**Background**
A regional group of technical colleges and public apprentice workshops buys its equipment by tender. It makes and repairs small stainless work: moulds, tube fittings, flanges. It needs a desk-type four-axis fibre laser welding workstation with an XYZ stage and a turning chuck, run by one operator. The maker is a sheet-metal and machine shop and expects to build 100 a year.

**Goals**
- Laser power of 1,500 W.
- Weld over 300 x 200 mm of the table, with 300 mm of height adjustment starting at the table surface.
- Level travel at up to 250 mm/s, vertical at 50 mm/s; repeat a position within 0.05 mm.
- Carry 30 kg on the table.
- Turn round work of up to 5 kg through a full turn at 60 rpm, with its axis level, upright or between.
- Show the weld magnified, so that nobody has to look into it.
- Suit an operator who stands or sits.

**Constraints**
- 230 V single phase, 5.5 kW. Cooling may use a second socket.
- Floor space 2.0 x 1.6 m with cooling and hoses, everything opened out; headroom 2.4 m; at most 400 kg in all, movable by hand on a level floor.
- The laser source and the industrial computer are bought as 19-inch units, 4U high. The delivery fibre must never bend tighter than a 200 mm radius.
- Spatter falls on the work area daily. A water leak inside the machine must not reach the electrics.
- Electrical equipment to IEC 60204-1. The buyer provides the laser-safe room and eyewear.
- Wearing parts must be obtainable from several makers.
- A middle-priced product.
- There is no budget for casting or moulding tools, and flat plates over half a metre long fit only the shop's light gantry machine.

# The design

**What may move, when the fibre may not bend**

The fibre decides the layout. At a 200 mm minimum radius, a head that travels in three directions needs large fibre loops in every direction. A gantry would keep the 30 kg load still, but it loses on this point. I let the head move only up and down, and the work move in X and Y. Putting the vertical axis under the table as well would mean lifting about 55 kg, against some 8 kg for the head with its arm and carriage.

The stack is desk, Y slide, X slide, table; and desk, column, Z slide, arm, head. The table is 400 x 230 mm and the beam reaches 300 x 200 mm of it. With Z at its lowest the focus lies on the table surface, and at its highest 300 mm above.

The head's water hoses and camera leads bend easily, so they share a slit conduit that loops to the right of the back panel. The fibre stays out of it. It rises from the head in a half circle and comes down through a gland in the panel's cap. The span is √(58² + 510²) = 513 mm, so the radius is 257 mm, and straight legs under the arch take up the Z travel. A slit plastic sleeve keeps the arch standing. The spare length is coiled at 220 mm radius behind the column.

**One slide, three times**

Y needs 200 mm of travel, X and Z need 300. A shorter Y slide would save little and add a second set of parts. One module used three times makes 300 a year, enough to pay for an extrusion die for its base. On Y a 100 mm post brings the front buffer inward to the shorter stroke.

For the drive I weigh a belt against a ball screw. A belt moving 60 mm per turn needs only 250 rpm for 250 mm/s, so the motor would want a reducer. A 5 mm lead screw runs at 3,000 rpm for the same speed, which is the rated speed of a 400 W servo, so motor and screw couple 1:1. The thrust is 1.27 N m x 2π x 0.9 / 0.005 m = 1.4 kN. Bringing 55 kg to full speed in 0.2 s takes about 70 N. Speed sizes the drive; force doesn't. The coupling is rated 4 N m against a motor peak of 3.2. Two angular contact bearings fix the screw at the motor end, and the far end floats.

The guides are two size 15 rails, 92 mm apart, with four blocks 66 mm apart along the travel. The worst place is the Y slide, with X at its end and the 30 kg standing over the end of the table. That gives about 125 N m. Across the rails it is 680 N a block, plus 134 N of weight: 0.8 kN against a rating of 11.4 kN. Moving the load to a corner of the table adds about 0.26 kN. The X base also overhangs its saddle. At the saddle's edge it carries 84 N m, about 10 MPa in the extrusion.

A folded steel cover runs the length of each slide, and the carriage reaches out under its edges. Spatter lands on the cover and not on the screw.

Of the three slides only Z can fall. Its 8 kg turn the screw with 80 N x 0.005 / 2π = 0.06 N m, and the motor's brake holds 1.3 N m.

**Keeping head and table on one footing**

The desk's skin is sheet and would flex, so nothing precise stands on it. One milled aluminium plate, 260 x 812 mm and 19 mm thick between its pads, bolts to three cross rails of the frame. Its pads for the Y slide and the column come up through cut-outs in the desk top and are faced in one cut on the gantry machine, so the two start from one plane. The column is 120 x 80 x 4 steel tube, with foot and pad faced after welding. The overhanging head loads it with about 22 N m, which moves it 0.008 mm at mid-slide (ML²/2EI, L = 500 mm). Dowels locate each slide, the table and the head on what carries them.

**Round work, lying and standing**

A motorised tilt would add a fifth axis for a setting that changes only between jobs. I tilt by hand: a cradle swings between two quadrant cheeks, and two M8 screws in arc slots clamp it. With 5 kg held 50 mm in front of the chuck the tipping torque is about 16 N m. At 5 kN a screw and a friction of 0.15, the clamps hold 2 x 0.15 x 5,000 x 0.112 = 168 N m.

Upright, the chuck's axis swings 72 mm to the left of the pivot and out of the beam's reach. The unit therefore has a second dowelled place 100 mm to the right, which puts the axis 124.5 mm from the table's middle, inside the beam's 150.

A stepper with a 10:1 gearbox turns the 80 mm chuck. Half its holding torque gives 0.6 x 10 x 0.9 = 5.4 N m, which carries 5 kg with its centre up to 110 mm off the axis. The front spindle bearing sees about 0.45 kN, roughly a tenth of what a 6805 is rated for.

**Water, current and the desk around them**

The source takes 4.5 kW and gives 1.5 kW of light, so it needs a water chiller. A suitable one is 812 mm high without its fan guard and the desk 730, so it stands at the left. The source sits behind the knee space and the computer on its side in the left leg, both on standard rack holes. Every water joint inside the desk lies over a sloping tray or in a duct, and both drain through the floor. The switchgear stands on its own plate behind the rear cover.

The stop button and the room's door contact lie in series, with two channels to a safety relay. That drops the contactor, so drives and laser lose power and the Z brake closes. The main switch in the right side takes padlocks. A camera looks down the beam and shows the weld on its own 8-inch screen.

At 100 a year the cabinet around the mechanics is laser-cut sheet on a welded frame, mostly of 40 x 40 x 2 tube; this needs no tooling. Weld distortion has to be allowed for: the desk top's flanges clear the frame by 1.5 mm a side, and panel holes are 6.5 mm for M5. Most of the precise pieces are milled aluminium, with the seats that must agree cut in one set-up. Rails, servos, chuck and bearings have standard faces; the ball screws' ends are machined to order.

**Putting it together**

The frame is welded and coated, then takes drawer, switchgear, source and computer. The base plate, desk top, column and back panel follow. Each slide is built and run in on the bench and set on its dowels. Its hold-down screws are driven past the carriage or through a window in it, and the cover goes on last. Then come the rotary unit, the head, and the fibre, whose plug passes the 50.5 mm hole in the cap. For service the rear cover comes off with four screws and each side with six, while hoses and mains stay on a fixed strip.

**Against the brief**

- Laser power: met, source and head are rated 1,500 W.
- Area: met, 300 x 200 mm, with the rotary unit taken off the table.
- Height: 0 to 300 mm as drawn, with nothing to spare for tolerances, so not yet assured. The middle of the column's pad lies 1,247 mm above the floor. With the pad 2 mm lower, the focus would end 298 mm above the table. Z needs a longer stroke or the head a height adjustment, to be worked out and checked with the head I choose.
- Speed: met, but 250 mm/s uses all of the servo's rated speed. Z has plenty in hand.
- Repeatability of 0.05 mm: to be tested.
- 30 kg on the table: met, as worked above. Over the very end, the 12 mm table plate itself sags about 0.1 mm (PL³/3EI, L = 135 mm).
- Round work: met for weight, speed and angle. Missed for holding: without a brake, unbalanced work can turn when power drops. Upright, the focus reaches only 60 mm above the jaws. A spring-applied brake of 1 N m on the stepper would hold, against 5.4 / 10 = 0.54; but its length, about 36 mm as on the Z servo, would lift the pivot and leave only about 60 - 36 = 24 mm. Where the brake can sit without taking that height has to be worked out.
- Magnified view: not shown in figures. The picture is 176 mm wide; dividing that by the width the camera sees gives the magnification, which the head's data must supply.
- Standing operator: met for the work, with the table surface 905 mm above the floor; missed for the start button, which at 504 mm makes one stoop and must move up. Seated: missed for long work, since the knee space is 630 mm wide and 604 high but only 175 deep, and 136 at the source's handles. Would the buyer accept sitting for short jobs? If not, the source must go into a housing beside the desk, on its side if its maker allows, and the low cross rail behind the knees must move back. That widens the whole to about 1.66 + 0.18 = 1.84 m plus the housing's walls; lying flat, the source's 0.48 m would pass the 2.0.
- Supply: source, computer and 24 V load take about 4.9 kW, which leaves 0.6 for the servos. To be tested.
- Floor space: met, about 1.66 x 1.37 m with the drawer open.
- Headroom: met, about 2.17 m with Z at the top.
- Mass: met by estimate, 275 kg plus 63 for the chiller, on four levelling castors.
- Fibre radius: 257 mm in the arch and 220 in the coil as laid out. I estimate about 215 as the arch flexes with Z; to be tested.
- Spatter: met for the slides, which are covered. The cables to the table hang in open loops without a chain and need inspection. Spatter would burn into their bare jackets, so they wear sleeves of silicone-coated glass fibre, 0.5 mm thick, as far as the desk; the stiffer loops have to be tested.
- Leaks: met by layout inside the desk and back panel, to be proved with a water test. Missed for the joints on the head: their water can run over the desk top into its open grommets and cut-outs, above source and switchgear. These need raised rims or seals, which aren't in the model yet. If one of the head's hoses burst inside the back panel or in the desk above the duct, neither tray nor duct would catch the water. Both hoses therefore run in a closed 20 mm tube, sealed into the conduit's gland, that falls all the way into the duct. The camera's leads leave the conduit by its slit and enter the panel by a gland of their own.
- IEC 60204-1: missed for the controls, the rest to be tested. Hand-operated controls belong at least 0.6 m above the floor. The stop button is at 645 mm, but the four below it sit at 598 down to 457 and need a higher place. The stop button also needs a yellow ground instead of the blue plate. The beam has no guard of its own, so the rear strip has a two-channel socket for the room's door contact, wired in series with the stop button. An opened door cuts the laser, and without the contact plugged in the machine doesn't start.
- Wearing parts: met for guides, bearings and motors, and for the ball screws with their ends made to drawing. Missed so far for the head's nozzle and protective window: I must choose a head for which several makers sell both.
- Price: not costed; that has to be done for 100 a year before release.

The model that follows has neither a chuck brake nor a settled head. I won't release it without the brake, a height range with room for tolerances, higher controls, a yellow ground for the stop button, a desk top that keeps water out, a head whose nozzle and window several makers sell, and the buyer's answer on sitting.

design.py (build123d, millimetres) builds the pieces and their assembly, and ends with product, the parts list, where each made piece names the folder of its shop programs. Its other words: bodies: what moves as one, the first standing still; joins: how the copies of a body hold; joints: a tree, each at 0 in the pose drawn; holds_by: the pair that keeps a setting, or hand, or load; stops: copies that meet at the end of a range; couples: gears, screws, belts and cables; cables: drawn only; order: each copy with the way it comes from, and how far; show: about six seconds of the product at work; beside: lies by the product; yearly: how many are made in a year; spec: the ratings, loads, sizes and flows of such a product; drives: what moves each axis; tools: tool points with their payload; unit: two parts of one bought reducer or screw. Part 1 of 4:

FILE: design.py
"""Desk-style four-axis fibre laser welder, 1,500 W: XY table with a tilting rotary chuck under a head on a Z slide."""
import math

from build123d import *


RIGHT, LEFT, BACK, FRONT, UP, DOWN = (1, 0, 0), (-1, 0, 0), (0, 1, 0), (0, -1, 0), (0, 0, 1), (0, 0, -1)
BOTH = (-1, 1)
PITCH = {3: 0.5, 4: 0.7, 5: 0.8, 6: 1, 8: 1.25, 10: 1.5}  # ISO coarse threads
CLEAR = {3: 3.4, 4: 4.5, 5: 5.5, 6: 6.6, 8: 9, 10: 11}  # ISO 273 medium
COUNTERBORE = {4: 8, 5: 9.5, 6: 11, 8: 14}
CLINCH = {4: (5.4, 7.9, 2), 5: (6.4, 8.7, 2)}  # hole, body, height
THREAD_DEPTH = dict(stage=13, support=9.5, rail=8, sensor=7, end=11, cover=8, buffer=7, post=11, retainer=8, nut=12, table=13, flag=6, arm=13, cheek=12, pivot=13, clamp=16, gearbox=11, housing=13)  # blind holes
RIVET_NUT = {5: (7, 9.8, 5.5, 5.6), 8: (11, 12.9, 8, 9)}  # hole, length as set, thread, bore of the neck
LEAD_IN = 0.4  # chamfer at the mouth of seats

# ---- Desk: x from its middle, y from its front, z from the floor
HALF_W = 500
DESK_D = 880
DESK_Z = 730
SKIRT_Z = 100  # lower edge of the skins, top of the castors
APRON_Z = 684
TOP_T = 2
SKIN = 1.5
SEAM_Z = 700  # desk top's side flanges end here
SEAM = 0.5
RETURN_Y = 26
TUBE, TUBE_WALL, TUBE_R = 40, 2, 4  # frame
PAD_T = 10
FRAME_X = HALF_W - TOP_T
FRAME_TOP = DESK_Z - TOP_T
REAR_Y = DESK_D - TOP_T
SIDE_X = FRAME_X - TUBE / 2
INNER_X = FRAME_X - TUBE
RAIL_Y = 4
KNEE_X = (-235, 395)
KNEE_Y = 175
KNEE_TOP = 600
KNEE_MID = sum(KNEE_X) / 2
POST_Y = (KNEE_Y + SKIN + TUBE / 2, 540, REAR_Y - TUBE / 2)
LOW_Z = SKIRT_Z + PAD_T + TUBE / 2
HIGH_Z = FRAME_TOP - TUBE / 2
POST_L = HIGH_Z - LOW_Z - TUBE
POST_Z = (HIGH_Z + LOW_Z) / 2
POST_HOLES = (-170, 170)
BEARER_Z = 678
TOP_BEARER, TOP_BEARER_X, TOP_BEARER_Y = 30, (-270, 330), (46, 750)  # under the desk top
TOP_PLAY = 1.5  # between the welded frame and each flange of the desk top
TOP_X = FRAME_X + TOP_PLAY + TOP_T
TOP_STUD_Y, TOP_STUD_HOLE, TOP_ACCESS = (100, 400, 700), 8, 18  # flush studs in the top; their nuts go into the top rails from below
TOP_STUDS = [(s * SIDE_X, y, DESK_Z) for s in BOTH for y in TOP_STUD_Y]
CASTOR_PLATE, CASTOR_HOLES = 98, 70
CASTORS = [(s * (FRAME_X - CASTOR_PLATE / 2), y, SKIRT_Z) for y in (RAIL_Y + CASTOR_PLATE / 2, REAR_Y - CASTOR_PLATE / 2) for s in BOTH]
CASTOR_SCREWS = [(a * CASTOR_HOLES / 2, b * CASTOR_HOLES / 2, 0) for a in BOTH for b in BOTH]
STRIP_TOP = 225  # rear connector strip
STRIP_Z = 185
MAINS_AT = (380, REAR_Y + SKIN, STRIP_Z)
FITTINGS = [(x, REAR_Y + SKIN, STRIP_Z) for x in (-160, -120, -80, -40, 200)]  # four for water, one for argon
PEDAL_SOCKETS = [(KNEE_X[1], y, 172) for y in (110, 145)]
ALARM_SOCKET = (110, REAR_Y + SKIN, STRIP_Z)  # for the chiller's alarm contact
DOOR_SOCKET = (50, REAR_Y + SKIN, STRIP_Z)  # for the room's door contact, two channels
FAN_AT, FAN_HOLES, FAN_FLANGE = (-300, REAR_Y, 520), 105, 4
FAN_SCREWS = [(FAN_AT[0] + a * FAN_HOLES / 2, REAR_Y + SKIN, FAN_AT[2] + b * FAN_HOLES / 2) for a in BOTH for b in BOTH]
REAR_SCREWS = [(s * SIDE_X, REAR_Y + SKIN, POST_Z + z) for s in BOTH for z in POST_HOLES]
VENT_L, VENT_W, VENT_PITCH = 90, 5, 14
GROMMETS = [(-100, 620, DESK_Z), (240, 690, DESK_Z)]
GROMMET_HOLE = 60
RISERS = [(-330, -230), (270, 430)]  # cable openings under the back panel
RISER_Y = (765, 835)

# ---- Main switch in the right side, lockable, IEC 60204-1
SWITCH_BRACKET, SWITCH_PLATE, SWITCH_PLATE_T, SWITCH_HOLES, SWITCH_SHAFT_HOLE = 100, 64, 8, 48, 12
SWITCH_BODY, SWITCH_DEEP, SWITCH_TIP, SWITCH_HANDLE_SEAT = 58, 50, (14, 0, 0), (18, 0, 0)  # one screw holds the handle on the square shaft
SWITCH_AT = (FRAME_X - TUBE_R, REAR_Y - TUBE - SWITCH_BRACKET / 2, FRAME_TOP - TUBE - SWITCH_BRACKET / 2)
SWITCH_SCREWS = [(0, a * SWITCH_HOLES / 2, b * SWITCH_HOLES / 2) for a in BOTH for b in BOTH]

# ---- Every water joint in the desk lies over a tray or in a duct, which drain through the floor
WATER_X, WATER_Y, WATER_SILL, WATER_TOP = (-190, -10), 760, 370, 470
DRIP_AT, DRIP_FALL = (sum(WATER_X) / 2, 564, 385), 2  # the tray falls 2 degrees to the duct
DRIP = Pos(DRIP_AT) * Rot(-DRIP_FALL, 0, 0)
DRIP_W, DRIP_L, DRIP_LIP, DRIP_SIDE, DRIP_STEP = WATER_X[1] - WATER_X[0] - 2 * SKIN, 232, 13, 85, 16
DRIP_SCREWS = {way: [(way[0] * DRIP_W / 2, DRIP_L - 16, z) for z in (25, 70)] for way in (LEFT, RIGHT)}

# ---- 19-inch rack fronts, 4U, IEC 60297
RACK_W, RACK_H, RACK_T = 482.6, 177, 3
RACK_HOLES, RACK_OPENING = (465, 101.6), (450, 179)
SOURCE_W, SOURCE_H, SOURCE_D = 440, 175, 400  # depth
SHELF_Z = 400
SOURCE_AT = (KNEE_MID, KNEE_Y, SHELF_Z + SOURCE_H / 2)
SOURCE_SCREWS = [(KNEE_MID + a * RACK_HOLES[0] / 2, KNEE_Y, SOURCE_AT[2] + b * RACK_HOLES[1] / 2) for a in BOTH for b in BOTH]
SHELF_RAIL_Z = SHELF_Z - TOP_T - TUBE / 2
BAY_X, BAY_Z = (-464, -276), (143, 682)
BULKHEAD_Y = TOP_T + TUBE
PC_W, PC_H, PC_D = 175, 430, 448  # on its side
PC_AT = (-367.5, BULKHEAD_Y, 409.5)
PC_SCREWS = [(PC_AT[0] + b * RACK_HOLES[1] / 2, BULKHEAD_Y, PC_AT[2] + a * RACK_HOLES[0] / 2) for a in BOTH for b in BOTH]

# ---- Buttons and drawer
RECESS_X, RECESS_Z, RECESS_Y = (412, 478), (410, APRON_Z), 22
BUTTON_HOLE, BUTTON_PITCH = 22.3, 47  # IEC 60947-5-1, 22 mm
BUTTONS = [(sum(RECESS_X) / 2, RECESS_Y - 2 * SKIN, 645 - k * BUTTON_PITCH) for k in range(5)]
DRAWER_Z, DRAWER_GAP, DRAWER_TRAVEL = (604, 682), 2, 180
RUNNER_L, RUNNER_T, RUNNER_Y, RUNNER_Z = 250, 12.7, 20, 628
RUNNER_FIXED, RUNNER_MOVING = (40, 85, 130), (30, 200)
TRAY_X, TRAY_Z, TRAY_Y = (KNEE_X[0] + RUNNER_T, KNEE_X[1] - RUNNER_T), (608, 648), 268
PULL_AT, PULL_W, PULL_H = (KNEE_MID, SEAM, 641), 105, 25
PULL_CUP = (82, 19)
PULL_T = 6
PULL_SCREWS = [(KNEE_MID + s * 47, SEAM + SKIN, PULL_AT[2]) for s in BOTH]

# ---- Back panel and monitors
PANEL_Y, PANEL_TOP, PANEL_LIP = 750, 1690, 25
PANEL_FOOT_T = 4
PANEL_BOLTS = [(s * SIDE_X, y, DESK_Z + PANEL_FOOT_T) for s in BOTH for y in (775, 855)]
PANEL_SCREWS = [(s * 486, REAR_Y, 790 + k * 280) for s in BOTH for k in range(4)]
CONDUIT_AT, CONDUIT_GLAND = (HALF_W, 815, 1560), 50  # the split gland closes round the conduit
GLAND_FLATS, GLAND_H = 56, 32
CAMERA_GLAND_AT, CAMERA_GLAND_H = (HALF_W, 845, 1490), 28  # the camera's leads keep out of the hoses' tube
FIBRE_AT = (130, 840, PANEL_TOP)  # a gland of the conduit gland's size in the cap: the fibre's plug passes the hole, and the gland closes round its sleeve
FIBRE_D, FIBRE_SLEEVE_D = 7, 10
MONITOR = dict(at=(-236, PANEL_Y, 1210), size=(384, 312), screen=(340, 272), body=(344, 272), lamp=(176, -146))
CAMERA_MONITOR = dict(at=(327, PANEL_Y, 1210), size=(204, 164), screen=(176, 132), body=(164, 124), lamp=(54, -74))
BEZEL_T, MONITOR_D, PANE_GAP = 10, 42, 1.2

# ---- Earth studs, masked from the coat
STUD_D, STUD_L, LUG_T, LUG_L = 5, 12, 1, 20
SIDE_STUD = (700, 560)
EARTH_STUDS = {  # the place on the sheet's outer face, the way into the machine, and the sheet's thickness
    "Rear strip-1": ((290, REAR_Y + SKIN, 200), FRONT, SKIN),
    "Rear cover-1": ((290, REAR_Y + SKIN, 330), FRONT, SKIN),
    "Side panel-1": ((-FRAME_X - SKIN, *SIDE_STUD), RIGHT, SKIN),
    "Right side panel-1": ((FRAME_X + SKIN, *SIDE_STUD), LEFT, SKIN),
    "Desk top-1": ((-160, 800, DESK_Z), DOWN, TOP_T),
    "Back panel-1": ((HALF_W, CONDUIT_AT[1], 900), LEFT, SKIN),
}

# ---- Linear stage, the same for X, Y and Z: x along the stroke from its middle, z from its underside
STAGE_L, STAGE_W, STAGE_H = 495, 160, 72
END_T = 12
BASE_END = STAGE_L / 2 - END_T
FLOOR_Z, SHOULDER_Z, SEAT_STOCK = 14, 17, 1
SHOULDER_Y = (27, 38.5)
LEAD_WAY_Y, LEAD_WAY_W, LEAD_WAY_MOUTH, LEAD_WAY_Z, LEAD_COVER_L = 59, 10, 8, (8.5, 12.5), 410
LEDGE_Y, LEDGE_Z = 65, 24
WALL_Y, WALL_Z = 73, 47
SCREW_Z = 36  # axis of motor and ball screw
RAIL_L, RAIL_W, RAIL_H, RAIL_PITCH, RAIL_SINK = 460, 15, 15, 60, 5.3  # size 15 profile rail, ISO 12090
RAIL_AT = SHOULDER_Y[1] + RAIL_W / 2
RAIL_X = [(k - 3.5) * RAIL_PITCH for k in range(8)]
RAIL_SCREWS = [(x, s * RAIL_AT, FLOOR_Z) for s in BOTH for x in RAIL_X]
BLOCK_H, BLOCK_W, BLOCK_L, BLOCK_HOLES = 28, 34, 61.4, 26
BLOCKS = [(a * 33, b * RAIL_AT, FLOOR_Z) for b in BOTH for a in BOTH]
BASE_SINK = 8
BASE_SCREWS = [(x, s * 20, FLOOR_Z) for x in (-80, 80, -150, 150) for s in BOTH]  # X takes the first four
BASE_DOWELS = [(s * 72, 0, 0) for s in BOTH]
DOWEL_D, DOWEL_L, DOWEL_IN = 6, 20, 10
DOWEL_PRESS, DOWEL_SLIP, DOWEL_SLOT = 5.98, 6.02, 7  # each pair of dowels is tight in one piece, and slips into a hole and a slot of the other
END_SCREWS = [(s * y, z) for s in BOTH for y, z in ((43, 7), (70, 13))]
END_SINK = 5.5
MOTOR_DOWELS = [(s * 33, 7) for s in BOTH]
END_H = STAGE_H - SKIN
COVER_W, COVER_LIP_Z = 150, 61
COVER_SCREW_Y = 55
COVER_SCREWS = [(a * (STAGE_L - END_T) / 2, b * COVER_SCREW_Y, STAGE_H) for a in BOTH for b in BOTH]
BUFFER_Y, BUFFER_Z, BUFFER_L = -46, 55, 15
SOCKET_Y, SOCKET_Z = 58, 32
MOTOR_SIZE, MOTOR_PILOT, MOTOR_CIRCLE, MOTOR_EAR = 60, 50, 70, 7  # 60 mm servo flange
MOTOR_SCREWS = [(a * MOTOR_CIRCLE / 2 * math.sqrt(0.5), b * MOTOR_CIRCLE / 2 * math.sqrt(0.5)) for a in BOTH for b in BOTH]
SERVO_L, BRAKE_SERVO_L, ENCODER_L = 108, 144, 20
LEAD, THREAD_L, SEAT_X = 5, 390, -169.5  # ball screw 16 x 5, its ends machined to order; its shoulder lies at SEAT_X
COUPLING_X = -232.5
SUPPORT_W, SUPPORT_TOP, SUPPORT_EAR, SUPPORT_CROWN = 2 * SHOULDER_Y[0] - 0.04, 54, 46, 33
SUPPORT_SCREW_Y = 21
FIXED_L, FIXED_BORE, FIXED_DEEP, FIXED_THROAT = 20, 28, 15.8, 22  # two 7001 bearings, which stand 0.2 proud
BEARING_B = 8
FIXED_X = SEAT_X - FIXED_DEEP
FIXED_SCREWS = [(x, s * SUPPORT_SCREW_Y, SUPPORT_EAR) for x in (5, 15) for s in BOTH]
RETAINER_T = 3
RETAINER_X = SEAT_X - 2 * BEARING_B
RETAINER_SCREWS = [(a * 12.5, b * 13) for a in BOTH for b in BOTH]
FLOATING_L, FLOATING_BORE = 16, 26  # 6000 bearing
FLOATING_X = SEAT_X + THREAD_L + BEARING_B / 2 - FLOATING_L / 2
FLOATING_SCREWS = [(FLOATING_L / 2, s * SUPPORT_SCREW_Y, SUPPORT_EAR) for s in BOTH]
NUT_D, NUT_CIRCLE, NUT_FLANGE = 28, 38, 10  # DIN 69051 flanged nut
NUT_SCREWS = [(a * NUT_CIRCLE / 2 * math.sqrt(0.5), b * NUT_CIRCLE / 2 * math.sqrt(0.5)) for a in BOTH for b in BOTH]
HOUSING_L, HOUSING_W, HOUSING_Z = 40, 52, (17, 56)
HOUSING_SCREWS = [(x, s * 20.5) for x in (8, 32) for s in BOTH]
HOUSING_SINK = 4  # the housing centres on the screw, and is tightened with the carriage at the fixed support
CARRIAGE_L, CARRIAGE_W = 130, 178
PAD_Z, PAD_Y = FLOOR_Z + BLOCK_H, (28.5, 66)
LIP_Z, LIP_Y = PAD_Z - 3, (-RAIL_AT - BLOCK_W / 2, RAIL_AT + BLOCK_W / 2 + 1)
WING_Z, DECK_Z, TABLE_Z = 49, 66, 75
GROOVE_Y, GROOVE_Z = (69, 77), 59
BLOCK_SCREWS = [(x + a * BLOCK_HOLES / 2, y + b * BLOCK_HOLES / 2, DECK_Z) for x, y, _ in BLOCKS for a in BOTH for b in BOTH]
BLOCK_SINK = 8
HATCH_X, HATCH_L, HATCH_W, HATCH_R = -23, 44, 54, 6
TABLE_Y = 83
TABLE_SCREWS = [(a * 50, b * TABLE_Y) for a in BOTH for b in BOTH]
TABLE_DOWELS = [(0, s * TABLE_Y) for s in BOTH]
TABLE_T, TABLE_SINK = 12, 6.5
HALF_STROKE, Y_END, OVERRUN = 150, 50, 2  # the limit sensors trip OVERRUN past the ends of the stroke, before the buffers
BUFFER_POST_D, BUFFER_POST_L, BUFFER_STUD_IN = 15, HALF_STROKE - Y_END, 10  # it brings Y's front buffer to the end of the shorter stroke
HOME_SHORT = 5  # each axis homes toward its far end, Z upward: home is where the flag leaves the sensor, this far short of it
FLAG_L = 50
FLAG_X = (CARRIAGE_L / 2 + SKIN - FLAG_L, CARRIAGE_L / 2 + SKIN)
SENSOR_Y, SENSOR_EYE, SENSOR_H = 69, 11, 7.4
TRIPS = [(-HALF_STROKE - OVERRUN, FLAG_X[0]), *[trip for end in (Y_END, HALF_STROKE) for trip in ((end - HOME_SHORT, FLAG_X[0]), (end + OVERRUN, FLAG_X[1]))]]  # carriage, and the flag's edge
SENSOR_HOLES = [(u + edge - SENSOR_EYE, SENSOR_Y, LEDGE_Z) for u, edge in TRIPS]
LEAD_NOTCHES, NOTCH_L, NOTCH_Y, NOTCH_R = [x - 21 for x, _, _ in SENSOR_HOLES], 24, 72, 4  # each sensor's lead goes down here, into the groove
FLAG_SCREWS = [(CARRIAGE_L / 2, y, 54) for y in (42, 50)]
FLAG_Z = LEDGE_Z + SENSOR_H + 1.5

# ---- The three stages on the machine
BEAM_X, BEAM_Y = 72, 330
STAGE_Z = DESK_Z + 1
Y_MID = 40 + STAGE_L / 2
X_STAGE_Z = STAGE_Z + TABLE_Z + TABLE_T
Z_BASE_Y, Z_MID = 735, 1247
STAGES = [Plane((BEAM_X, Y_MID, STAGE_Z), FRONT, UP).location, Pos(BEAM_X, BEAM_Y, X_STAGE_Z), Plane((BEAM_X, Z_BASE_Y, Z_MID), UP, FRONT).location]  # Y, X, Z
POSE = (Y_MID - BEAM_Y, -72.5, 0)  # each carriage from its stage's middle
STROKE = ((-HALF_STROKE, Y_END), (-HALF_STROKE, HALF_STROKE), (-HALF_STROKE, HALF_STROKE))
SENSORS = ((0, 1, 2), (0, 3, 4), (0, 3, 4))  # holes that take the limit, home and limit sensors
CARRIAGES = [stage * Pos(u, 0, 0) for stage, u in zip(STAGES, POSE)]
SADDLE_L = STAGE_W
SADDLE_TAPS = [(y, x) for x, y, _ in BASE_SCREWS[:4]]
SADDLE_DOWELS = [(y, x) for x, y, _ in BASE_DOWELS]
PLATE_L, PLATE_W, GRID = 400, 230, 25
PLATE_HOLES = [((i - 7.5) * GRID, (j - 4) * GRID) for i in range(16) for j in range(9)]

# ---- Base plate and column
# The plate is levelled on the frame's pads with shim foil, which is left out
BED_W, BED_Y = 260, (60, 872)
BED_Z, BED_TOP = BEARER_Z + TUBE / 2 + PAD_T, FRAME_TOP - 1
BED_PAD = (150, 350)
BED_BOLT_X, BED_SINK = 115, 8
BED_BOLTS = [(s * BED_BOLT_X, y, BED_TOP) for y in POST_Y for s in BOTH]
COLUMN_W, COLUMN_D, COLUMN_WALL, COLUMN_Y, COLUMN_TOP = 120, 80, 4, 760, 1430
FOOT_W, FOOT_Y, FOOT_T, FOOT_BOLT_X = 200, (753, 853), 14, 82
FOOT_BOLTS = [(s * FOOT_BOLT_X, y, STAGE_Z + FOOT_T) for s in BOTH for y in (770, 830)]
FOOT_DOWELS = [(s * FOOT_BOLT_X, COLUMN_Y + COLUMN_D / 2, STAGE_Z) for s in BOTH]
COLUMN_PAD = (90, 330)

# ---- Arm, in the Z carriage's frame; it lies behind the head
HEAD_BACK = 28  # from the beam to the head's mounting face
ARM_L = Z_BASE_Y - TABLE_Z - 2 * TABLE_T - BEAM_Y - HEAD_BACK
ARM_H, ARM_W = 80, 36
ARM_SCREWS = [(a * 30, b * 9) for a in BOTH for b in BOTH]
ARM_DOWELS = [(s * 19, 0) for s in BOTH]
ARM_WINDOW, ARM_WINDOW_R, ARM_WINDOW_Z = (52, 100), 12, (ARM_L / 2 - 56, ARM_L / 2 + 56)
HEAD_PLATE = (140, 70)
HEAD_PITCH = 110
HEAD_SCREWS = [(a * HEAD_PITCH / 2, b * 18) for a in BOTH for b in BOTH]
HEAD_DOWELS = [(s * HEAD_PITCH / 2, 0) for s in BOTH]
NOZZLE_Z, FOCUS_Z = 1086, 1055  # the focus travels from the table's surface to 300 above it

# ---- Rotary unit: from the tilt pivot. For upright work its foot is set ROTARY_STEP further right on the plate, which brings the chuck under the beam.
PIVOT_H, CHUCK_Z = 38, 72  # upright, the motor ends 3 above the plate
FOOT_MID, ROTARY_STEP = 65, 4 * GRID
ROTARY_X, ROTARY_Y = -3.5 * GRID - FOOT_MID, -1.5 * GRID
ROTARY = CARRIAGES[1] * Pos(ROTARY_X, ROTARY_Y, TABLE_Z + TABLE_T + PIVOT_H)
CHEEK_R, CHEEK_T, CHEEK_BACK, CHEEK_Y = 124, 10, 12, 42
SLOT_R, SLOT_W, TILT = 112, 8.4, 90
PIVOT_D = 8
CHEEK_SCREW_X = (FOOT_MID - 22, FOOT_MID + 22)
ROTARY_FOOT_L, SEAT_Z = 62, 10
SOLE_BACK, SOLE_W, SOLE_T = 18, 144, 10  # the cheeks stand on the sole, and its screws lie outside them
SOLE_Z = SOLE_T - PIVOT_H
ROTARY_SCREWS = [(FOOT_MID + k * GRID, s * 2.5 * GRID, SOLE_Z) for k in (-3, -1, 1) for s in BOTH]
ROTARY_DOWELS = [(x, 0, -PIVOT_H) for x in (0, ROTARY_STEP)]
PLATE_DOWEL_HOLE, PLATE_DOWEL_SLOTS = (ROTARY_X + ROTARY_STEP, ROTARY_Y), [(ROTARY_X + k * ROTARY_STEP, ROTARY_Y) for k in (0, 2)]  # the hole serves both places
CRADLE_W, CRADLE_TOP, LUG = 2 * CHEEK_Y - 0.1, 26, 11
CRADLE_SCREWS = [(x, s * 18, SEAT_Z) for x in (73, 92) for s in BOTH]
QUILL_X, QUILL_W, QUILL_R = (65, 112), 70, 10  # spindle housing
QUILL_MOUTH, QUILL_SEAT = 40, 37
QUILL_BORE = QUILL_SEAT - 0.02  # N7
BORE_CLIP_T, BORE_GROOVE_D, BORE_GROOVE_W = 1.5, 39, 1.6  # the groove of DIN 472, 37, which takes a JV 37 ring
SPINDLE_BEARING_X, SPINDLE_BEARING_B = (77, 97), 7  # 6805
SEAL_X, SEAL_D, SEAL_B = 106, 28, 6
SET_SCREW_X = 90.5
SPACER_D, SPACER_BORE, SPACER_HOLE, HOME_GAP = 28, 25.05, 8, 0.8  # the set screw goes in through the spacer's hole, and the home sensor finds it
SPACER_X = (SPINDLE_BEARING_X[0] + SPINDLE_BEARING_B, SPINDLE_BEARING_X[1])  # ground to suit: under the span of the two circlips by the fitted bearings' measured end play, and 0.01 more for preload
SPINDLE_X, SPINDLE_D, SPINDLE_BORE = 69.5, 25, 14
SPINDLE_PITCH, SPINDLE_CHAMFER = 1, 0.5
FLANGE_X, CHUCK_D = (114, 130), 80
SPIGOT_D, SPIGOT_H, CHUCK_CIRCLE, CHUCK_L = 55, 3.5, 66, 50  # K11-80 chuck, DIN 6350, screwed on from its face
CHUCK_SCREWS = [(CHUCK_CIRCLE / 2 * math.sin(math.radians(a)), CHUCK_CIRCLE / 2 * math.cos(math.radians(a))) for a in (30, 150, 270)]
GEAR_RATIO = 10

# ---- Electrical plate
ELEC_Y, ELEC_T = POST_Y[1] + TUBE / 2, 2.5
ELEC_FACE = ELEC_Y + ELEC_T
ELEC_X, ELEC_Z = 440, (115, 395)
ELEC_SCREW_X = (-420, 0, 420)
ELEC_SCREWS = [(x, ELEC_FACE, z) for z in (LOW_Z, SHELF_RAIL_Z) for x in ELEC_SCREW_X]
EAR_T = 3
EARTH_WAYS, EARTH_PITCH = 16, 8
GEAR = {  # middle on the plate (x, z), body (wide, high, deep), and the offset of its two screws
    "servo drive": ([(-390, 255), (-330, 255), (-270, 255)], (44, 150, 135), (0, 81)),
    "stepper drive": ([(-205, 255)], (34, 100, 76), (0, 56)),
    "supply": ([(-45, 312)], (215, 115, 30), (113, 0)),
    "filter": ([(350, 180)], (85, 55, 40), (48, 0)),
    "valve": ([(230, 180)], (40, 30, 60), (26, 0)),
    "earth bar": ([(115, 170)], (EARTH_WAYS * EARTH_PITCH, 12, 12), (70, 0)),
}
GEAR_SCREWS = [(x + s * dx, ELEC_FACE, z + s * dz) for spots, _, (dx, dz) in GEAR.values() for x, z in spots for s in BOTH]
DIN_AT, DUCT_AT, DIN_L = (260, 320), (260, 238), 320  # EN 60715 top-hat rail, 35 x 7.5
DIN_SCREWS = [(DIN_AT[0] + s * 152, ELEC_FACE, DIN_AT[1]) for s in BOTH]
DUCT_SCREWS = [(DUCT_AT[0] + s * 152, ELEC_FACE, DUCT_AT[1]) for s in BOTH]
DIN_X = {"breaker": 382, "contactor": 330, "safety relay": 287, "terminals": 222, "drives": 160, "computer": 141, "24 V": 122}
TERMINALS, TERMINAL_W = 12, 8
BOARD_AT, BOARD_W, BOARD_H, BOARD_T, STANDOFF_H = (-60, 200), 180, 100, 1.6, 10
BOARD_HOLES = [(x, s * 45) for x in (-85, 0, 85) for s in BOTH]
BOARD_PLUGS = {"motion": (80, 2.5), **{plug: (x, 40) for plug, x in {"supply": -75, "safety": -63, "brake": -48, "valve": -19, "ready": 14, "source": 34}.items()},
               **{plug: (x, -37.5) for plug, x in {"buttons": -68, "status": -47.5, "pedal": -32.5, "gas pedal": -19.5, "A": -6.5, "Y": 12, "X": 34.5, "Z": 57}.items()}}
PLUG_H = 9.2  # the cables end at the headers' mouths
STANDOFFS = [(BOARD_AT[0] + x, ELEC_FACE, BOARD_AT[1] + z) for x, z in BOARD_HOLES]

# ---- Chiller: from the middle of its front, on the floor
CHILLER_AT = (-803, 387, 0)
CHILLER_W, CHILLER_D, CHILLER_Z, CHILLER_EDGE = 465, 600, (45, 812), 35
GUARD_Y, GUARD_D, GUARD_H = 385, 355, 52
CHILLER_PORTS = [(x, CHILLER_D, 640) for x in (130, 80, 30, -20)]
CHILLER_ALARM = (100, CHILLER_D, 480)


# ---- Features
def at(point, way):
    return Plane(point, z_dir=way).location


def shifted(points, way, by):
    return [tuple(p + by * w for p, w in zip(point, way)) for point in points]


def block(x, y, z, mode=Mode.ADD):
    """A box between two values on each axis."""
    with Locations((sum(x) / 2, sum(y) / 2, sum(z) / 2)):
        Box(abs(x[1] - x[0]), abs(y[1] - y[0]), abs(z[1] - z[0]), mode=mode)


def about(middle, size):
    return middle - size / 2, middle + size / 2


def bosses(points, way, d, height):
    with Locations(*[at(p, way) for p in points]):
        Cylinder(d / 2, height, align=(Align.CENTER, Align.CENTER, Align.MIN))


def holes(points, way, d, depth):
    """Holes into a face that looks along way."""
    with Locations(*[at(p, way) for p in points]):
        Cylinder(d / 2, depth, align=(Align.CENTER, Align.CENTER, Align.MAX), mode=Mode.SUBTRACT)


def seats(points, way, d, depth):
    """Reamed or bored holes with a lead-in."""
    holes(points, way, d, depth)
    lead_in(points, way, d)


def lead_in(points, way, d):
    with Locations(*[at(p, way) for p in points]):
        Cone(d / 2 - LEAD_IN, d / 2 + LEAD_IN, 2 * LEAD_IN, align=(Align.CENTER, Align.CENTER, Align.MAX), mode=Mode.SUBTRACT)


def dowel_holes(points, way, drilled=DOWEL_IN + 0.5):
    """The dowel is tight, and stops where the reamer did."""
    seats(points, way, DOWEL_PRESS, DOWEL_IN)
    holes(points, way, DOWEL_D - 0.2, drilled)


def dowel_slots(points, way, along, depth):
    with BuildSketch() as slot:
        SlotOverall(DOWEL_SLOT, DOWEL_SLIP)
    for point in points:
        extrude(Plane(point, along, way).location * slot.sketch, amount=-depth, mode=Mode.SUBTRACT)


def dowel_seats(points, way, depth):
    """A hole, and a slot in line with it, which a pair of dowels slips into."""
    hole, slot = points
    seats([hole], way, DOWEL_SLIP, depth)
    dowel_slots([slot], way, Vector(slot) - Vector(hole), depth)


def screw_heads(points, way, d=9):
    """Pan heads on the casing of a bought unit."""
    with Locations(*[at(p, way) for p in points]):
        Cone(d / 2, d / 3, d / 4, align=(Align.CENTER, Align.CENTER, Align.MIN))
    holes(shifted(points, way, d / 4), way, d / 3, d / 6)


def core(m):
    return round(m - PITCH[m], 2)


def blind_threads(points, way, m, depth):
    """The tap drill goes three pitches deeper than the thread."""
    holes(points, way, m, depth)
    holes(points, way, core(m), depth + 3 * PITCH[m])


def counterbores(points, way, m, sink, through):
    holes(points, way, CLEAR[m], through)
    holes(points, way, COUNTERBORE[m], sink)


def extruded(sketch, plane, span, mode=Mode.ADD):
    """A sketch drawn on a main plane, extruded between two values of the third axis."""
    sign = sum(plane.z_dir)
    extrude(plane.offset(sign * span[0]).location * sketch, amount=span[1] - span[0], dir=plane.z_dir * sign, mode=mode)


def prism(plane, corners, span, mode=Mode.ADD):
    with BuildSketch() as outline:
        Polygon(*corners, align=None)
    extruded(outline.sketch, plane, span, mode)


def slab(plane, u, v, span, radius, mode=Mode.ADD):
    """A rectangle with round corners, extruded."""
    with BuildSketch() as outline:
        with Locations((sum(u) / 2, sum(v) / 2)):
            RectangleRounded(u[1] - u[0], v[1] - v[0], radius)
    extruded(outline.sketch, plane, span, mode)


def mirrored(half):
    """A symmetric outline from its right half."""
    return [*half, *[(-u, v) for u, v in reversed(half)]]


def turned(corners, axis=Axis.Z, mode=Mode.ADD):
    """A profile of (radius, length) corners, revolved about a main axis."""
    with BuildSketch(Plane((0, 0, 0), Plane((0, 0, 0), z_dir=axis.direction).x_dir, Plane((0, 0, 0), z_dir=axis.direction).x_dir.cross(axis.direction))) as profile:
        Polygon(*corners, align=None)
    revolve(profile.sketch, axis, mode=mode)


def folded(plane, path, t, span):
    """Sheet bent square along path, which is its outer face; the inner radius is one thickness."""
    path = [Vector(p) for p in path]
    ways = [(b - a).normalized() for a, b in zip(path, path[1:])]
    normals = [Vector(-w.Y, w.X) * ways[0].cross(ways[1]).Z for w in ways]
    inner = [p + (a + b) * t for p, a, b in zip(path, [Vector(), *normals], [*normals, Vector()])]
    with BuildSketch() as section:
        Polygon(*path, *reversed(inner), align=None)
        for corners, radius in ((inner, t), (path, 2 * t)):
            fillet([v for v in section.vertices() if v.center() in corners[1:-1]], radius)
    extruded(section.sketch, plane, span)


def vents(plane, middles, rows, span):
    with BuildSketch() as slots:
        with Locations(*middles):
            with GridLocations(1, VENT_PITCH, 1, rows):
                SlotOverall(VENT_L, VENT_W)
    extruded(slots.sketch, plane, span, Mode.SUBTRACT)


def tube(plane, span, w=TUBE, h=TUBE, wall=TUBE_WALL):
    with BuildSketch() as section:
        RectangleRounded(w, h, 2 * wall)
        RectangleRounded(w - 2 * wall, h - 2 * wall, wall, mode=Mode.SUBTRACT)
    extruded(section.sketch, plane, span)


# ---- Frame: MIG welded
TOP_RAIL_STUDS = [(0, y, TUBE / 2) for y in TOP_STUD_Y]
TOP_RAIL_ACCESS = shifted(TOP_RAIL_STUDS, DOWN, TUBE)
TOP_RAIL_NUTS = [(0, y, TUBE / 2) for _, y, _ in PANEL_BOLTS[:2]]
POST_NUTS = {RIGHT: [(TUBE / 2, 0, z) for z in POST_HOLES], BACK: [(0, TUBE / 2, z) for z in POST_HOLES]}
PLATE_RAIL_NUTS = [(x, TUBE / 2, 0) for x in ELEC_SCREW_X]
FRAME_PAD_TAPS = [(s * BED_BOLT_X, 0, PAD_T) for s in BOTH]


def nut_holes(points, way, m=5):
    """For blind rivet nuts, whose small heads lie flush in the lead-in."""
    seats(points, way, RIVET_NUT[m][0], TUBE_WALL)


def stud_hole(sheet):
    point, way, t = EARTH_STUDS[sheet]
    holes(shifted([point], way, t), way, STUD_D, t)


def make_bottom_rail():
    with BuildPart() as rail:
        tube(Plane.XZ, (RAIL_Y, REAR_Y))
    return rail.part


def make_top_rail():
    with BuildPart() as rail:
        tube(Plane.XZ, (RAIL_Y, REAR_Y))
        holes(TOP_RAIL_STUDS, UP, TOP_STUD_HOLE, TUBE_WALL)
        holes(TOP_RAIL_ACCESS, DOWN, TOP_ACCESS, TUBE_WALL)
        nut_holes(TOP_RAIL_NUTS, UP, 8)
    return rail.part


def make_post():
    with BuildPart() as post:
        tube(Plane.XY, about(0, POST_L))
        for way, points in POST_NUTS.items():
            nut_holes(points, way)
    return post.part


def make_cross_rail():
    with BuildPart() as rail:
        tube(Plane.YZ, (-INNER_X, INNER_X))
    return rail.part


def make_plate_rail():
    with BuildPart() as rail:
        tube(Plane.YZ, (-INNER_X, INNER_X))
        nut_holes(PLATE_RAIL_NUTS, BACK)
    return rail.part


def make_top_bearer():
    with BuildPart() as bearer:
        tube(Plane.XZ, TOP_BEARER_Y, TOP_BEARER, TOP_BEARER)
    return bearer.part


def make_castor_plate():
    with BuildPart() as plate:
        slab(Plane.XY, about(0, CASTOR_PLATE), about(0, CASTOR_PLATE), (0, PAD_T), 6)
        holes(CASTOR_SCREWS, DOWN, 8, PAD_T)
    return plate.part


def make_frame_pad():
    with BuildPart() as pad:
        slab(Plane.XY, about(0, BED_W), about(0, TUBE - 2 * TUBE_R - 4), (0, PAD_T), 4)
        holes(FRAME_PAD_TAPS, UP, 8, PAD_T)
    return pad.part


def make_switch_bracket():
    with BuildPart() as bracket:
        slab(Plane.YZ, about(0, SWITCH_BRACKET), about(0, SWITCH_BRACKET), (-TOP_T, 0), 3)
        holes([(0, 0, 0)], RIGHT, SWITCH_SHAFT_HOLE, TOP_T)
        holes(SWITCH_SCREWS, RIGHT, CLEAR[4], TOP_T)
    return bracket.part


# ---- Skins
def make_front_face():
    x = FRAME_X + SKIN
    with BuildPart() as face:
        folded(Plane.XY, [(-x, RETURN_Y), (-x, SEAM), (x, SEAM), (x, RETURN_Y)], SKIN, (SKIRT_Z, SEAM_Z - SEAM))
        block(about(0, 2 * (FRAME_X - TOP_T)), (SEAM, SEAM + SKIN), (APRON_Z, FRAME_TOP))
        block((-FRAME_X, FRAME_X), (SEAM, SEAM + SKIN), (SEAM_Z + 1, FRAME_TOP - 1))
        block(KNEE_X, (0, TUBE), (0, APRON_Z), Mode.SUBTRACT)
        slab(Plane.XZ, BAY_X, BAY_Z, (0, TUBE), 2, Mode.SUBTRACT)
        slab(Plane.XZ, RECESS_X, RECESS_Z, (0, TUBE), 2, Mode.SUBTRACT)
    return face.part


def make_knee_liner():
    left, right, back = KNEE_X[0] - SKIN, KNEE_X[1] + SKIN, KNEE_Y + SKIN
    with BuildPart() as liner:
        folded(Plane.XY, [(left, SEAM + SKIN), (left, back), (right, back), (right, SEAM + SKIN)], SKIN, (SKIRT_Z, APRON_Z))
        block((left, right), (KNEE_Y - SKIN, back), (KNEE_TOP, APRON_Z), Mode.SUBTRACT)  # the drawer passes here
        block(about(KNEE_MID, RACK_OPENING[0]), (KNEE_Y, back), (SHELF_Z - SEAM, SHELF_Z - SEAM + RACK_OPENING[1]), Mode.SUBTRACT)
        holes(SOURCE_SCREWS, FRONT, CLINCH[5][0], SKIN)
        holes(PEDAL_SOCKETS, LEFT, 16.2, SKIN)
        for x, way in zip(KNEE_X, (RIGHT, LEFT)):
            holes([(x, RUNNER_Y + y, RUNNER_Z) for y in RUNNER_FIXED], way, CLEAR[4], SKIN)
    return liner.part


def make_bulkhead():
    back, low = BULKHEAD_Y + TOP_T, BAY_Z[0] - TOP_T
    with BuildPart() as sheet:
        folded(Plane.YZ, [(SEAM + SKIN, low), (back, low), (back, FRAME_TOP - 8)], TOP_T, (2 - INNER_X, KNEE_X[0] - SKIN))
        block((4 - FRAME_X, KNEE_X[0] - SKIN), (BULKHEAD_Y, back), (LOW_Z + TUBE / 2 + 6, HIGH_Z - TUBE / 2 - 2))
        block(about(PC_AT[0], RACK_OPENING[1]), (BULKHEAD_Y, back), about(PC_AT[2], RACK_OPENING[0]), Mode.SUBTRACT)
        holes(PC_SCREWS, FRONT, CLINCH[5][0], TOP_T)
    return sheet.part


def make_computer_tray():
    (left, right), low, top = about(PC_AT[0], PC_W), LOW_Z + TUBE / 2, PC_AT[2] - PC_H / 2
    with BuildPart() as tray:
        folded(Plane.XZ, [(left, low), (left, top), (right, top), (right, low)], SKIN, (BULKHEAD_Y + 12, ELEC_Y - 8))
    return tray.part


def make_source_shelf():
    (left, right), low = about(KNEE_MID, RACK_OPENING[0] + 10), SHELF_Z - TOP_T
    with BuildPart() as shelf:
        folded(Plane.XZ, [(left, low + 25), (left, low), (right, low), (right, low + 25)], TOP_T, (KNEE_Y + SKIN, ELEC_Y - 8))
    return shelf.part


def make_button_pan():
    (left, right), (low, high), front = about(BUTTONS[0][0], RECESS_X[1] - RECESS_X[0] + 2 * SKIN), (RECESS_Z[0] - SKIN, RECESS_Z[1] + SKIN), SEAM + SKIN
    with BuildPart() as pan:
        folded(Plane.XY, [(left, front), (left, RECESS_Y), (right, RECESS_Y), (right, front)], SKIN, (low + 2 * SKIN, high - 2 * SKIN))
        folded(Plane.YZ, [(front, low), (RECESS_Y, low), (RECESS_Y, high), (front, high)], SKIN, (left + 2 * SKIN, right - 2 * SKIN))
        holes(shifted(BUTTONS, BACK, SKIN), FRONT, BUTTON_HOLE, SKIN)
    return pan.part


def make_button_plate():
    with BuildPart() as plate:
        slab(Plane.XZ, (RECESS_X[0] + 2, RECESS_X[1] - 2), (RECESS_Z[0] + 2, RECESS_Z[1] - 2), (BUTTONS[0][1], BUTTONS[0][1] + SKIN), 2)
        holes(BUTTONS, FRONT, BUTTON_HOLE, SKIN)
    return plate.part


def make_floor():
    x, y, top = FRAME_X - CASTOR_PLATE - 6, REAR_Y - CASTOR_PLATE - 6, SKIRT_Z + PAD_T
    with BuildPart() as floor:
        prism(Plane.XY, mirrored([(SIDE_X, POST_Y[0]), (SIDE_X, y), (x, y), (x, POST_Y[2])]), (top - SKIN, top))
        vents(Plane.XY, [(DRIP_AT[0], (WATER_Y + REAR_Y - TUBE) / 2)], 5, (top - SKIN, top))  # drain of the water duct
    return floor.part


def make_water_duct():  # its seams to the floor and the rear strip are sealed
    left, right = WATER_X
    with BuildPart() as duct:
        folded(Plane.XY, [(left, REAR_Y), (left, WATER_Y), (right, WATER_Y), (right, REAR_Y)], SKIN, (SKIRT_Z + PAD_T, WATER_TOP))
        block(WATER_X, (WATER_Y, WATER_Y + 3 * SKIN), (WATER_SILL, WATER_TOP), Mode.SUBTRACT)  # the tray passes here
        block(WATER_X, (REAR_Y - TUBE - 1, REAR_Y), (SKIRT_Z, LOW_Z + TUBE / 2 + 1), Mode.SUBTRACT)  # and the cross rail here
        for way, points in DRIP_SCREWS.items():
            holes([(DRIP * Pos(p)).position for p in shifted(points, way, SKIN)], way, CLEAR[5], SKIN)
    return duct.part


def make_drip_tray():  # its two front corners are sealed
    left, right = about(0, DRIP_W)
    with BuildPart() as tray:
        folded(Plane.XZ, [(left, DRIP_SIDE), (left, 0), (right, 0), (right, DRIP_SIDE)], SKIN, (2 * SKIN, DRIP_L))
        folded(Plane.YZ, [(DRIP_L, 0), (0, 0), (0, DRIP_LIP)], SKIN, (left + 2 * SKIN, right - 2 * SKIN))
        block((left, right), (0, DRIP_STEP), (DRIP_LIP, DRIP_SIDE), Mode.SUBTRACT)  # it reaches under the source
        for way, points in DRIP_SCREWS.items():
            holes(points, way, CLINCH[4][0], SKIN)
    return tray.part


def make_rear_strip():
    with BuildPart() as strip:
        slab(Plane.XZ, about(0, 2 * (FRAME_X - 8)), (SKIRT_Z, STRIP_TOP), (REAR_Y, REAR_Y + SKIN), 2)
        holes([MAINS_AT], BACK, 25.2, SKIN)
        holes(FITTINGS + [ALARM_SOCKET, DOOR_SOCKET], BACK, 16.2, SKIN)
        stud_hole("Rear strip-1")
    return strip.part


def make_rear_cover():
    with BuildPart() as cover:
        slab(Plane.XZ, about(0, 2 * (FRAME_X - TOP_T)), (STRIP_TOP + 1, FRAME_TOP - SEAM), (REAR_Y, REAR_Y + SKIN), 2)
        holes(REAR_SCREWS, BACK, CLEAR[5] + 1, SKIN)
        holes(FAN_SCREWS, BACK, CLEAR[4], SKIN)
        stud_hole("Rear cover-1")
        vents(Plane.XZ, [(s * FAN_AT[0], FAN_AT[2]) for s in BOTH], 7, (REAR_Y, REAR_Y + SKIN))
    return cover.part


SIDE_SCREWS = [(0, y, POST_Z + z) for y in POST_Y for z in POST_HOLES]


def side_panel_blank():
    slab(Plane.YZ, (RETURN_Y + SEAM, REAR_Y + SKIN), (SKIRT_Z, SEAM_Z - SEAM), (0, SKIN), 2)
    holes(SIDE_SCREWS, LEFT, CLEAR[5] + 1, SKIN)
    holes([(0, *SIDE_STUD)], LEFT, STUD_D, SKIN)
    vents(Plane.YZ, [((a + b) / 2, 300) for a, b in zip(POST_Y, POST_Y[1:])], 8, (0, SKIN))


def make_side_panel():
    with BuildPart() as panel:
        side_panel_blank()
    return panel.part


def make_right_side_panel():
    with BuildPart() as panel:
        side_panel_blank()
        slab(Plane.YZ, about(SWITCH_AT[1], SWITCH_PLATE + 4), about(SWITCH_AT[2], SWITCH_PLATE + 4), (0, SKIN), 3, Mode.SUBTRACT)
    return panel.part


def make_desk_top():
    with BuildPart() as top:
        folded(Plane.XZ, [(-TOP_X, SEAM_Z), (-TOP_X, DESK_Z), (TOP_X, DESK_Z), (TOP_X, SEAM_Z)], TOP_T, (0, DESK_D))
        through = (FRAME_TOP, DESK_Z)
        slab(Plane.XY, about(BEAM_X, BED_PAD[0] + 4), about(Y_MID, BED_PAD[1] + 4), through, 2, Mode.SUBTRACT)
        slab(Plane.XY, about(BEAM_X, FOOT_W + 4), (FOOT_Y[0] - 2, FOOT_Y[1] + 2), through, 2, Mode.SUBTRACT)
        for x in RISERS:
            slab(Plane.XY, x, RISER_Y, through, 20, Mode.SUBTRACT)
        holes(GROMMETS, UP, GROMMET_HOLE, TOP_T)
        holes(shifted(PANEL_BOLTS, DOWN, PANEL_FOOT_T), UP, CLEAR[8] + 1, TOP_T)
        stud_hole("Desk top-1")
        holes(TOP_STUDS, UP, STUD_D, TOP_T)
    return top.part


def make_drawer_tray():
    (left, right), (low, high) = TRAY_X, TRAY_Z
    with BuildPart() as tray:
        folded(Plane.XZ, [(left, high), (left, low), (right, low), (right, high)], SKIN, (SEAM + SKIN, TRAY_Y - 2 * SKIN))
        folded(Plane.YZ, [(SEAM + SKIN, low), (TRAY_Y, low), (TRAY_Y, low + 18)], SKIN, (left + 2 * SKIN, right - 2 * SKIN))
        for x, way in zip(TRAY_X, (LEFT, RIGHT)):
            holes([(x, RUNNER_Y + y, RUNNER_Z) for y in RUNNER_MOVING], way, CLEAR[4], SKIN)
    return tray.part


def make_drawer_front():
    low, high = DRAWER_Z
    with BuildPart() as front:
        folded(Plane.YZ, [(14, low), (SEAM, low), (SEAM, high), (14, high)], SKIN, (KNEE_X[0] + DRAWER_GAP, KNEE_X[1] - DRAWER_GAP))
        block(about(KNEE_MID, PULL_CUP[0] + 1), (0, TUBE), about(PULL_AT[2], PULL_CUP[1] + 1), Mode.SUBTRACT)
        holes(PULL_SCREWS, BACK, CLEAR[3], SKIN)
    return front.part


def monitor_screws(monitor):
    (x, y, z), (w, h) = monitor["at"], monitor["size"]
    return [(x + a * (w / 2 - 9), y + SKIN, z + b * (h / 2 - 9)) for a in BOTH for b in BOTH]


def make_back_panel():
    lip, through = HALF_W - PANEL_LIP, (PANEL_Y, PANEL_Y + SKIN)
    with BuildPart() as panel:
        folded(Plane.XY, [(-lip, REAR_Y), (-HALF_W, REAR_Y), (-HALF_W, PANEL_Y), (HALF_W, PANEL_Y), (HALF_W, REAR_Y), (lip, REAR_Y)], SKIN, (DESK_Z, PANEL_TOP))
        slab(Plane.XZ, about(BEAM_X, COLUMN_PAD[0] + 16), about(Z_MID, COLUMN_PAD[1] + 16), through, 3, Mode.SUBTRACT)
        for monitor in (MONITOR, CAMERA_MONITOR):
            slab(Plane.XZ, about(monitor["at"][0], monitor["body"][0] + 2), about(monitor["at"][2], monitor["body"][1] + 2), through, 2, Mode.SUBTRACT)
            holes(monitor_screws(monitor), BACK, CLEAR[4], SKIN)
        holes([CONDUIT_AT], RIGHT, CONDUIT_GLAND + 0.2, SKIN)
        holes([CAMERA_GLAND_AT], RIGHT, 25.2, SKIN)
        stud_hole("Back panel-1")
        holes(PANEL_SCREWS, BACK, CLINCH[4][0], SKIN)
    return panel.part


def make_panel_cap():
    with BuildPart() as cap:
        slab(Plane.XY, about(0, 2 * (HALF_W - SKIN)), (PANEL_Y + SKIN, REAR_Y - SKIN), (-SKIN, 0), 2)
        holes([(*FIBRE_AT[:2], 0)], UP, CONDUIT_GLAND + 0.5, SKIN)
    return cap.part


def make_panel_foot():
    with BuildPart() as foot:
        slab(Plane.XY, about(0, 2 * (HALF_W - SKIN - SIDE_X)), (PANEL_Y + SKIN, REAR_Y - SKIN), (0, PANEL_FOOT_T), 3)
        holes([(0, y, PANEL_FOOT_T) for _, y, _ in PANEL_BOLTS[:2]], UP, CLEAR[8] + 1, PANEL_FOOT_T)
    return foot.part


def make_panel_cover():
    with BuildPart() as cover:
        slab(Plane.XZ, about(0, 2 * (FRAME_X - TOP_T)), (DESK_Z + 1, PANEL_TOP - 1), (REAR_Y, REAR_Y + SKIN), 2)
        holes(PANEL_SCREWS, FRONT, CLEAR[5], SKIN)
        vents(Plane.XZ, [(s * FAN_AT[0], 1560) for s in BOTH], 5, (REAR_Y, REAR_Y + SKIN))
    return cover.part

ELEC_TAPS = {4: GEAR_SCREWS + DIN_SCREWS + DUCT_SCREWS, 3: STANDOFFS}


def make_electrical_plate():
    with BuildPart() as plate:
        slab(Plane.XZ, (-ELEC_X, ELEC_X), ELEC_Z, (ELEC_Y, ELEC_FACE), 5)
        holes(ELEC_SCREWS, BACK, CLEAR[5] + 1, ELEC_T)
        for m, points in ELEC_TAPS.items():
            holes(points, BACK, m, ELEC_T)
    return plate.part


def make_interface_board():
    with BuildPart() as board:
        block(about(0, BOARD_W), about(0, BOARD_H), (0, BOARD_T))
        holes([(x, y, BOARD_T) for x, y in BOARD_HOLES], UP, 3.2, BOARD_T)
    return board.part


# ---- Base plate and column
BED_TAPS = [(y, Y_MID + x, STAGE_Z) for x, y, _ in BASE_SCREWS]
BED_DOWELS = [(y, Y_MID + x, STAGE_Z) for x, y, _ in BASE_DOWELS]
COLUMN_TAPS = [(y, Z_BASE_Y, x) for x, y, _ in BASE_SCREWS]
COLUMN_DOWELS = [(y, Z_BASE_Y, x) for x, y, _ in BASE_DOWELS]


def make_base_plate():
    with BuildPart() as plate:
        block(about(0, BED_W), BED_Y, (BED_Z, BED_TOP))
        block(about(0, BED_PAD[0]), about(Y_MID, BED_PAD[1]), (BED_TOP, STAGE_Z))  # both pads are faced in one cut
        block(about(0, FOOT_W), FOOT_Y, (BED_TOP, STAGE_Z))
        counterbores(BED_BOLTS, UP, 8, BED_SINK, BED_TOP - BED_Z)
        blind_threads(BED_TAPS, UP, 6, THREAD_DEPTH["stage"])
        dowel_holes(BED_DOWELS + FOOT_DOWELS, UP)
        holes(shifted(FOOT_BOLTS, DOWN, FOOT_T), UP, 10, STAGE_Z - BED_Z)
    return plate.part


def make_column_tube():
    with BuildPart() as column:
        tube(Plane.XY, (STAGE_Z + FOOT_T, COLUMN_TOP), COLUMN_W, COLUMN_D, COLUMN_WALL)
    return column.part


def make_column_foot():
    with BuildPart() as foot:
        slab(Plane.XY, about(0, FOOT_W), FOOT_Y, (STAGE_Z, STAGE_Z + FOOT_T), 5)
        holes(FOOT_BOLTS, UP, CLEAR[10], FOOT_T)
        dowel_seats(FOOT_DOWELS, DOWN, FOOT_T)
    return foot.part


def make_column_pad():
    with BuildPart() as pad:
        block(about(0, COLUMN_PAD[0]), (Z_BASE_Y, COLUMN_Y), about(0, COLUMN_PAD[1]))
        blind_threads(COLUMN_TAPS, FRONT, 6, THREAD_DEPTH["stage"])
        dowel_holes(COLUMN_DOWELS, FRONT)
    return pad.part


# ---- Linear stage
SUPPORT_TAPS = [(start + x, y, FLOOR_Z) for start, screws in ((FIXED_X, FIXED_SCREWS), (FLOATING_X, FLOATING_SCREWS)) for x, y, _ in screws]
BASE_END_TAPS = {way: [(way[0] * BASE_END, y, z) for y, z in END_SCREWS] for way in (LEFT, RIGHT)}
BASE_END_DOWELS = [(-BASE_END, y, z) for y, z in MOTOR_DOWELS]
RAW_Z, RIB_Y = FLOOR_Z + SEAT_STOCK, (SHOULDER_Y[0] - SEAT_STOCK, SHOULDER_Y[1] + SEAT_STOCK)
LEAD_WAY_FLANK = [(LEAD_WAY_MOUTH / 2, RAW_Z), (LEAD_WAY_MOUTH / 2, LEAD_WAY_Z[1]), (LEAD_WAY_W / 2, LEAD_WAY_Z[1]), (LEAD_WAY_W / 2, LEAD_WAY_Z[0])]
BASE_SECTION = mirrored([(STAGE_W / 2, 0), (STAGE_W / 2, WALL_Z), (WALL_Y, WALL_Z), (WALL_Y, LEDGE_Z), (LEDGE_Y, LEDGE_Z), (LEDGE_Y, RAW_Z),
                         *[(LEAD_WAY_Y + y, z) for y, z in mirrored(LEAD_WAY_FLANK)], (RIB_Y[1], RAW_Z), (RIB_Y[1], SHOULDER_Z), (RIB_Y[0], SHOULDER_Z), (RIB_Y[0], RAW_Z)])
BASE_DOWEL_SEATS = shifted(BASE_DOWELS, UP, FLOOR_Z)
BASE_LANES = [(-SHOULDER_Y[0], SHOULDER_Y[0]), (SHOULDER_Y[1], LEDGE_Y - 1), (1 - LEDGE_Y, -SHOULDER_Y[1])]


def make_stage_base():
    with BuildPart() as base:
        prism(Plane.YZ, BASE_SECTION, (-BASE_END, BASE_END))
        for lane in BASE_LANES:
            block((-BASE_END, BASE_END), lane, (FLOOR_Z, SHOULDER_Z), Mode.SUBTRACT)
        for x in LEAD_NOTCHES:
            slab(Plane.XY, about(x, NOTCH_L), (LEAD_WAY_Y - NOTCH_R, NOTCH_Y), (LEAD_WAY_Z[0], LEDGE_Z), NOTCH_R, Mode.SUBTRACT)
        blind_threads(RAIL_SCREWS, UP, 4, THREAD_DEPTH["rail"])
        blind_threads(SUPPORT_TAPS, UP, 5, THREAD_DEPTH["support"])
        blind_threads(SENSOR_HOLES, UP, 3, THREAD_DEPTH["sensor"])
        counterbores(BASE_SCREWS, UP, 6, BASE_SINK, FLOOR_Z)
        dowel_seats(BASE_DOWEL_SEATS, UP, FLOOR_Z)
        dowel_holes(BASE_END_DOWELS, LEFT)
        for way, points in BASE_END_TAPS.items():
            blind_threads(points, way, 5, THREAD_DEPTH["end"])
    return base.part


# Both end plates: x = 0 is the outer face, x = END_T lies on the base.
END_HOLES = [(0, y, z) for y, z in END_SCREWS]
END_COVER_TAPS = [(END_T / 2, s * COVER_SCREW_Y, END_H) for s in BOTH]
END_BUFFER, MOTOR_BUFFER = ((END_T, s * BUFFER_Y, BUFFER_Z) for s in BOTH)
SOCKET_TAP = (0, SOCKET_Y, SOCKET_Z)
MOTOR_TAPS = [(0, y, SCREW_Z + z) for y, z in MOTOR_SCREWS]
MOTOR_DOWEL_SEATS = [(END_T, y, z) for y, z in MOTOR_DOWELS]


def end_plate_blank(buffer_tap):
    slab(Plane.YZ, about(0, STAGE_W), (0, END_H), (0, END_T), 1.5)
    counterbores(END_HOLES, LEFT, 5, END_SINK, END_T)
    blind_threads(END_COVER_TAPS, UP, 4, THREAD_DEPTH["cover"])
    blind_threads([buffer_tap], RIGHT, 4, THREAD_DEPTH["buffer"])


def make_end_plate():
    with BuildPart() as plate:
        end_plate_blank(END_BUFFER)
    return plate.part


def make_motor_plate():
    with BuildPart() as plate:
        end_plate_blank(MOTOR_BUFFER)
        seats([(0, 0, SCREW_Z)], LEFT, MOTOR_PILOT, END_T)
        holes(MOTOR_TAPS, LEFT, 5, END_T)
        holes([SOCKET_TAP], LEFT, 12, END_T)  # M12 x 1 sensor socket
        dowel_seats(MOTOR_DOWEL_SEATS, RIGHT, END_T)
    return plate.part


BUFFER_POST_TAPS = {DOWN: [(0, 0, 0)], UP: [(0, 0, BUFFER_POST_L)]}


def make_buffer_post():
    with BuildPart() as post:
        bosses([(0, 0, 0)], UP, BUFFER_POST_D, BUFFER_POST_L)
        for way, points in BUFFER_POST_TAPS.items():
            blind_threads(points, way, 4, THREAD_DEPTH["post"])
    return post.part


SUPPORT_SECTION = mirrored([(SUPPORT_W / 2, FLOOR_Z), (SUPPORT_W / 2, SUPPORT_EAR), (SUPPORT_CROWN / 2, SUPPORT_EAR), (SUPPORT_CROWN / 2, SUPPORT_TOP)])
RETAINER_TAPS = [(0, y, SCREW_Z + z) for y, z in RETAINER_SCREWS]


def make_fixed_block():
    with BuildPart() as support:
        prism(Plane.YZ, SUPPORT_SECTION, (0, FIXED_L))
        holes([(0, 0, SCREW_Z)], LEFT, FIXED_THROAT, FIXED_L)
        seats([(0, 0, SCREW_Z)], LEFT, FIXED_BORE, FIXED_DEEP)
        blind_threads(RETAINER_TAPS, LEFT, 3, THREAD_DEPTH["retainer"])
        holes(FIXED_SCREWS, UP, CLEAR[5], SUPPORT_EAR - FLOOR_Z)
    return support.part


def make_floating_block():
    with BuildPart() as support:
        prism(Plane.YZ, SUPPORT_SECTION, (0, FLOATING_L))
        seats([(0, 0, SCREW_Z)], LEFT, FLOATING_BORE, FLOATING_L)
        holes(FLOATING_SCREWS, UP, CLEAR[5], SUPPORT_EAR - FLOOR_Z)
    return support.part


def make_bearing_retainer():
    with BuildPart() as retainer:
        slab(Plane.YZ, about(0, 36), about(0, 36), (-RETAINER_T, 0), 3)
        holes([(0, 0, 0)], RIGHT, FIXED_THROAT + 1, RETAINER_T)
        holes([(0, y, z) for y, z in RETAINER_SCREWS], RIGHT, CLEAR[3], RETAINER_T)
    return retainer.part
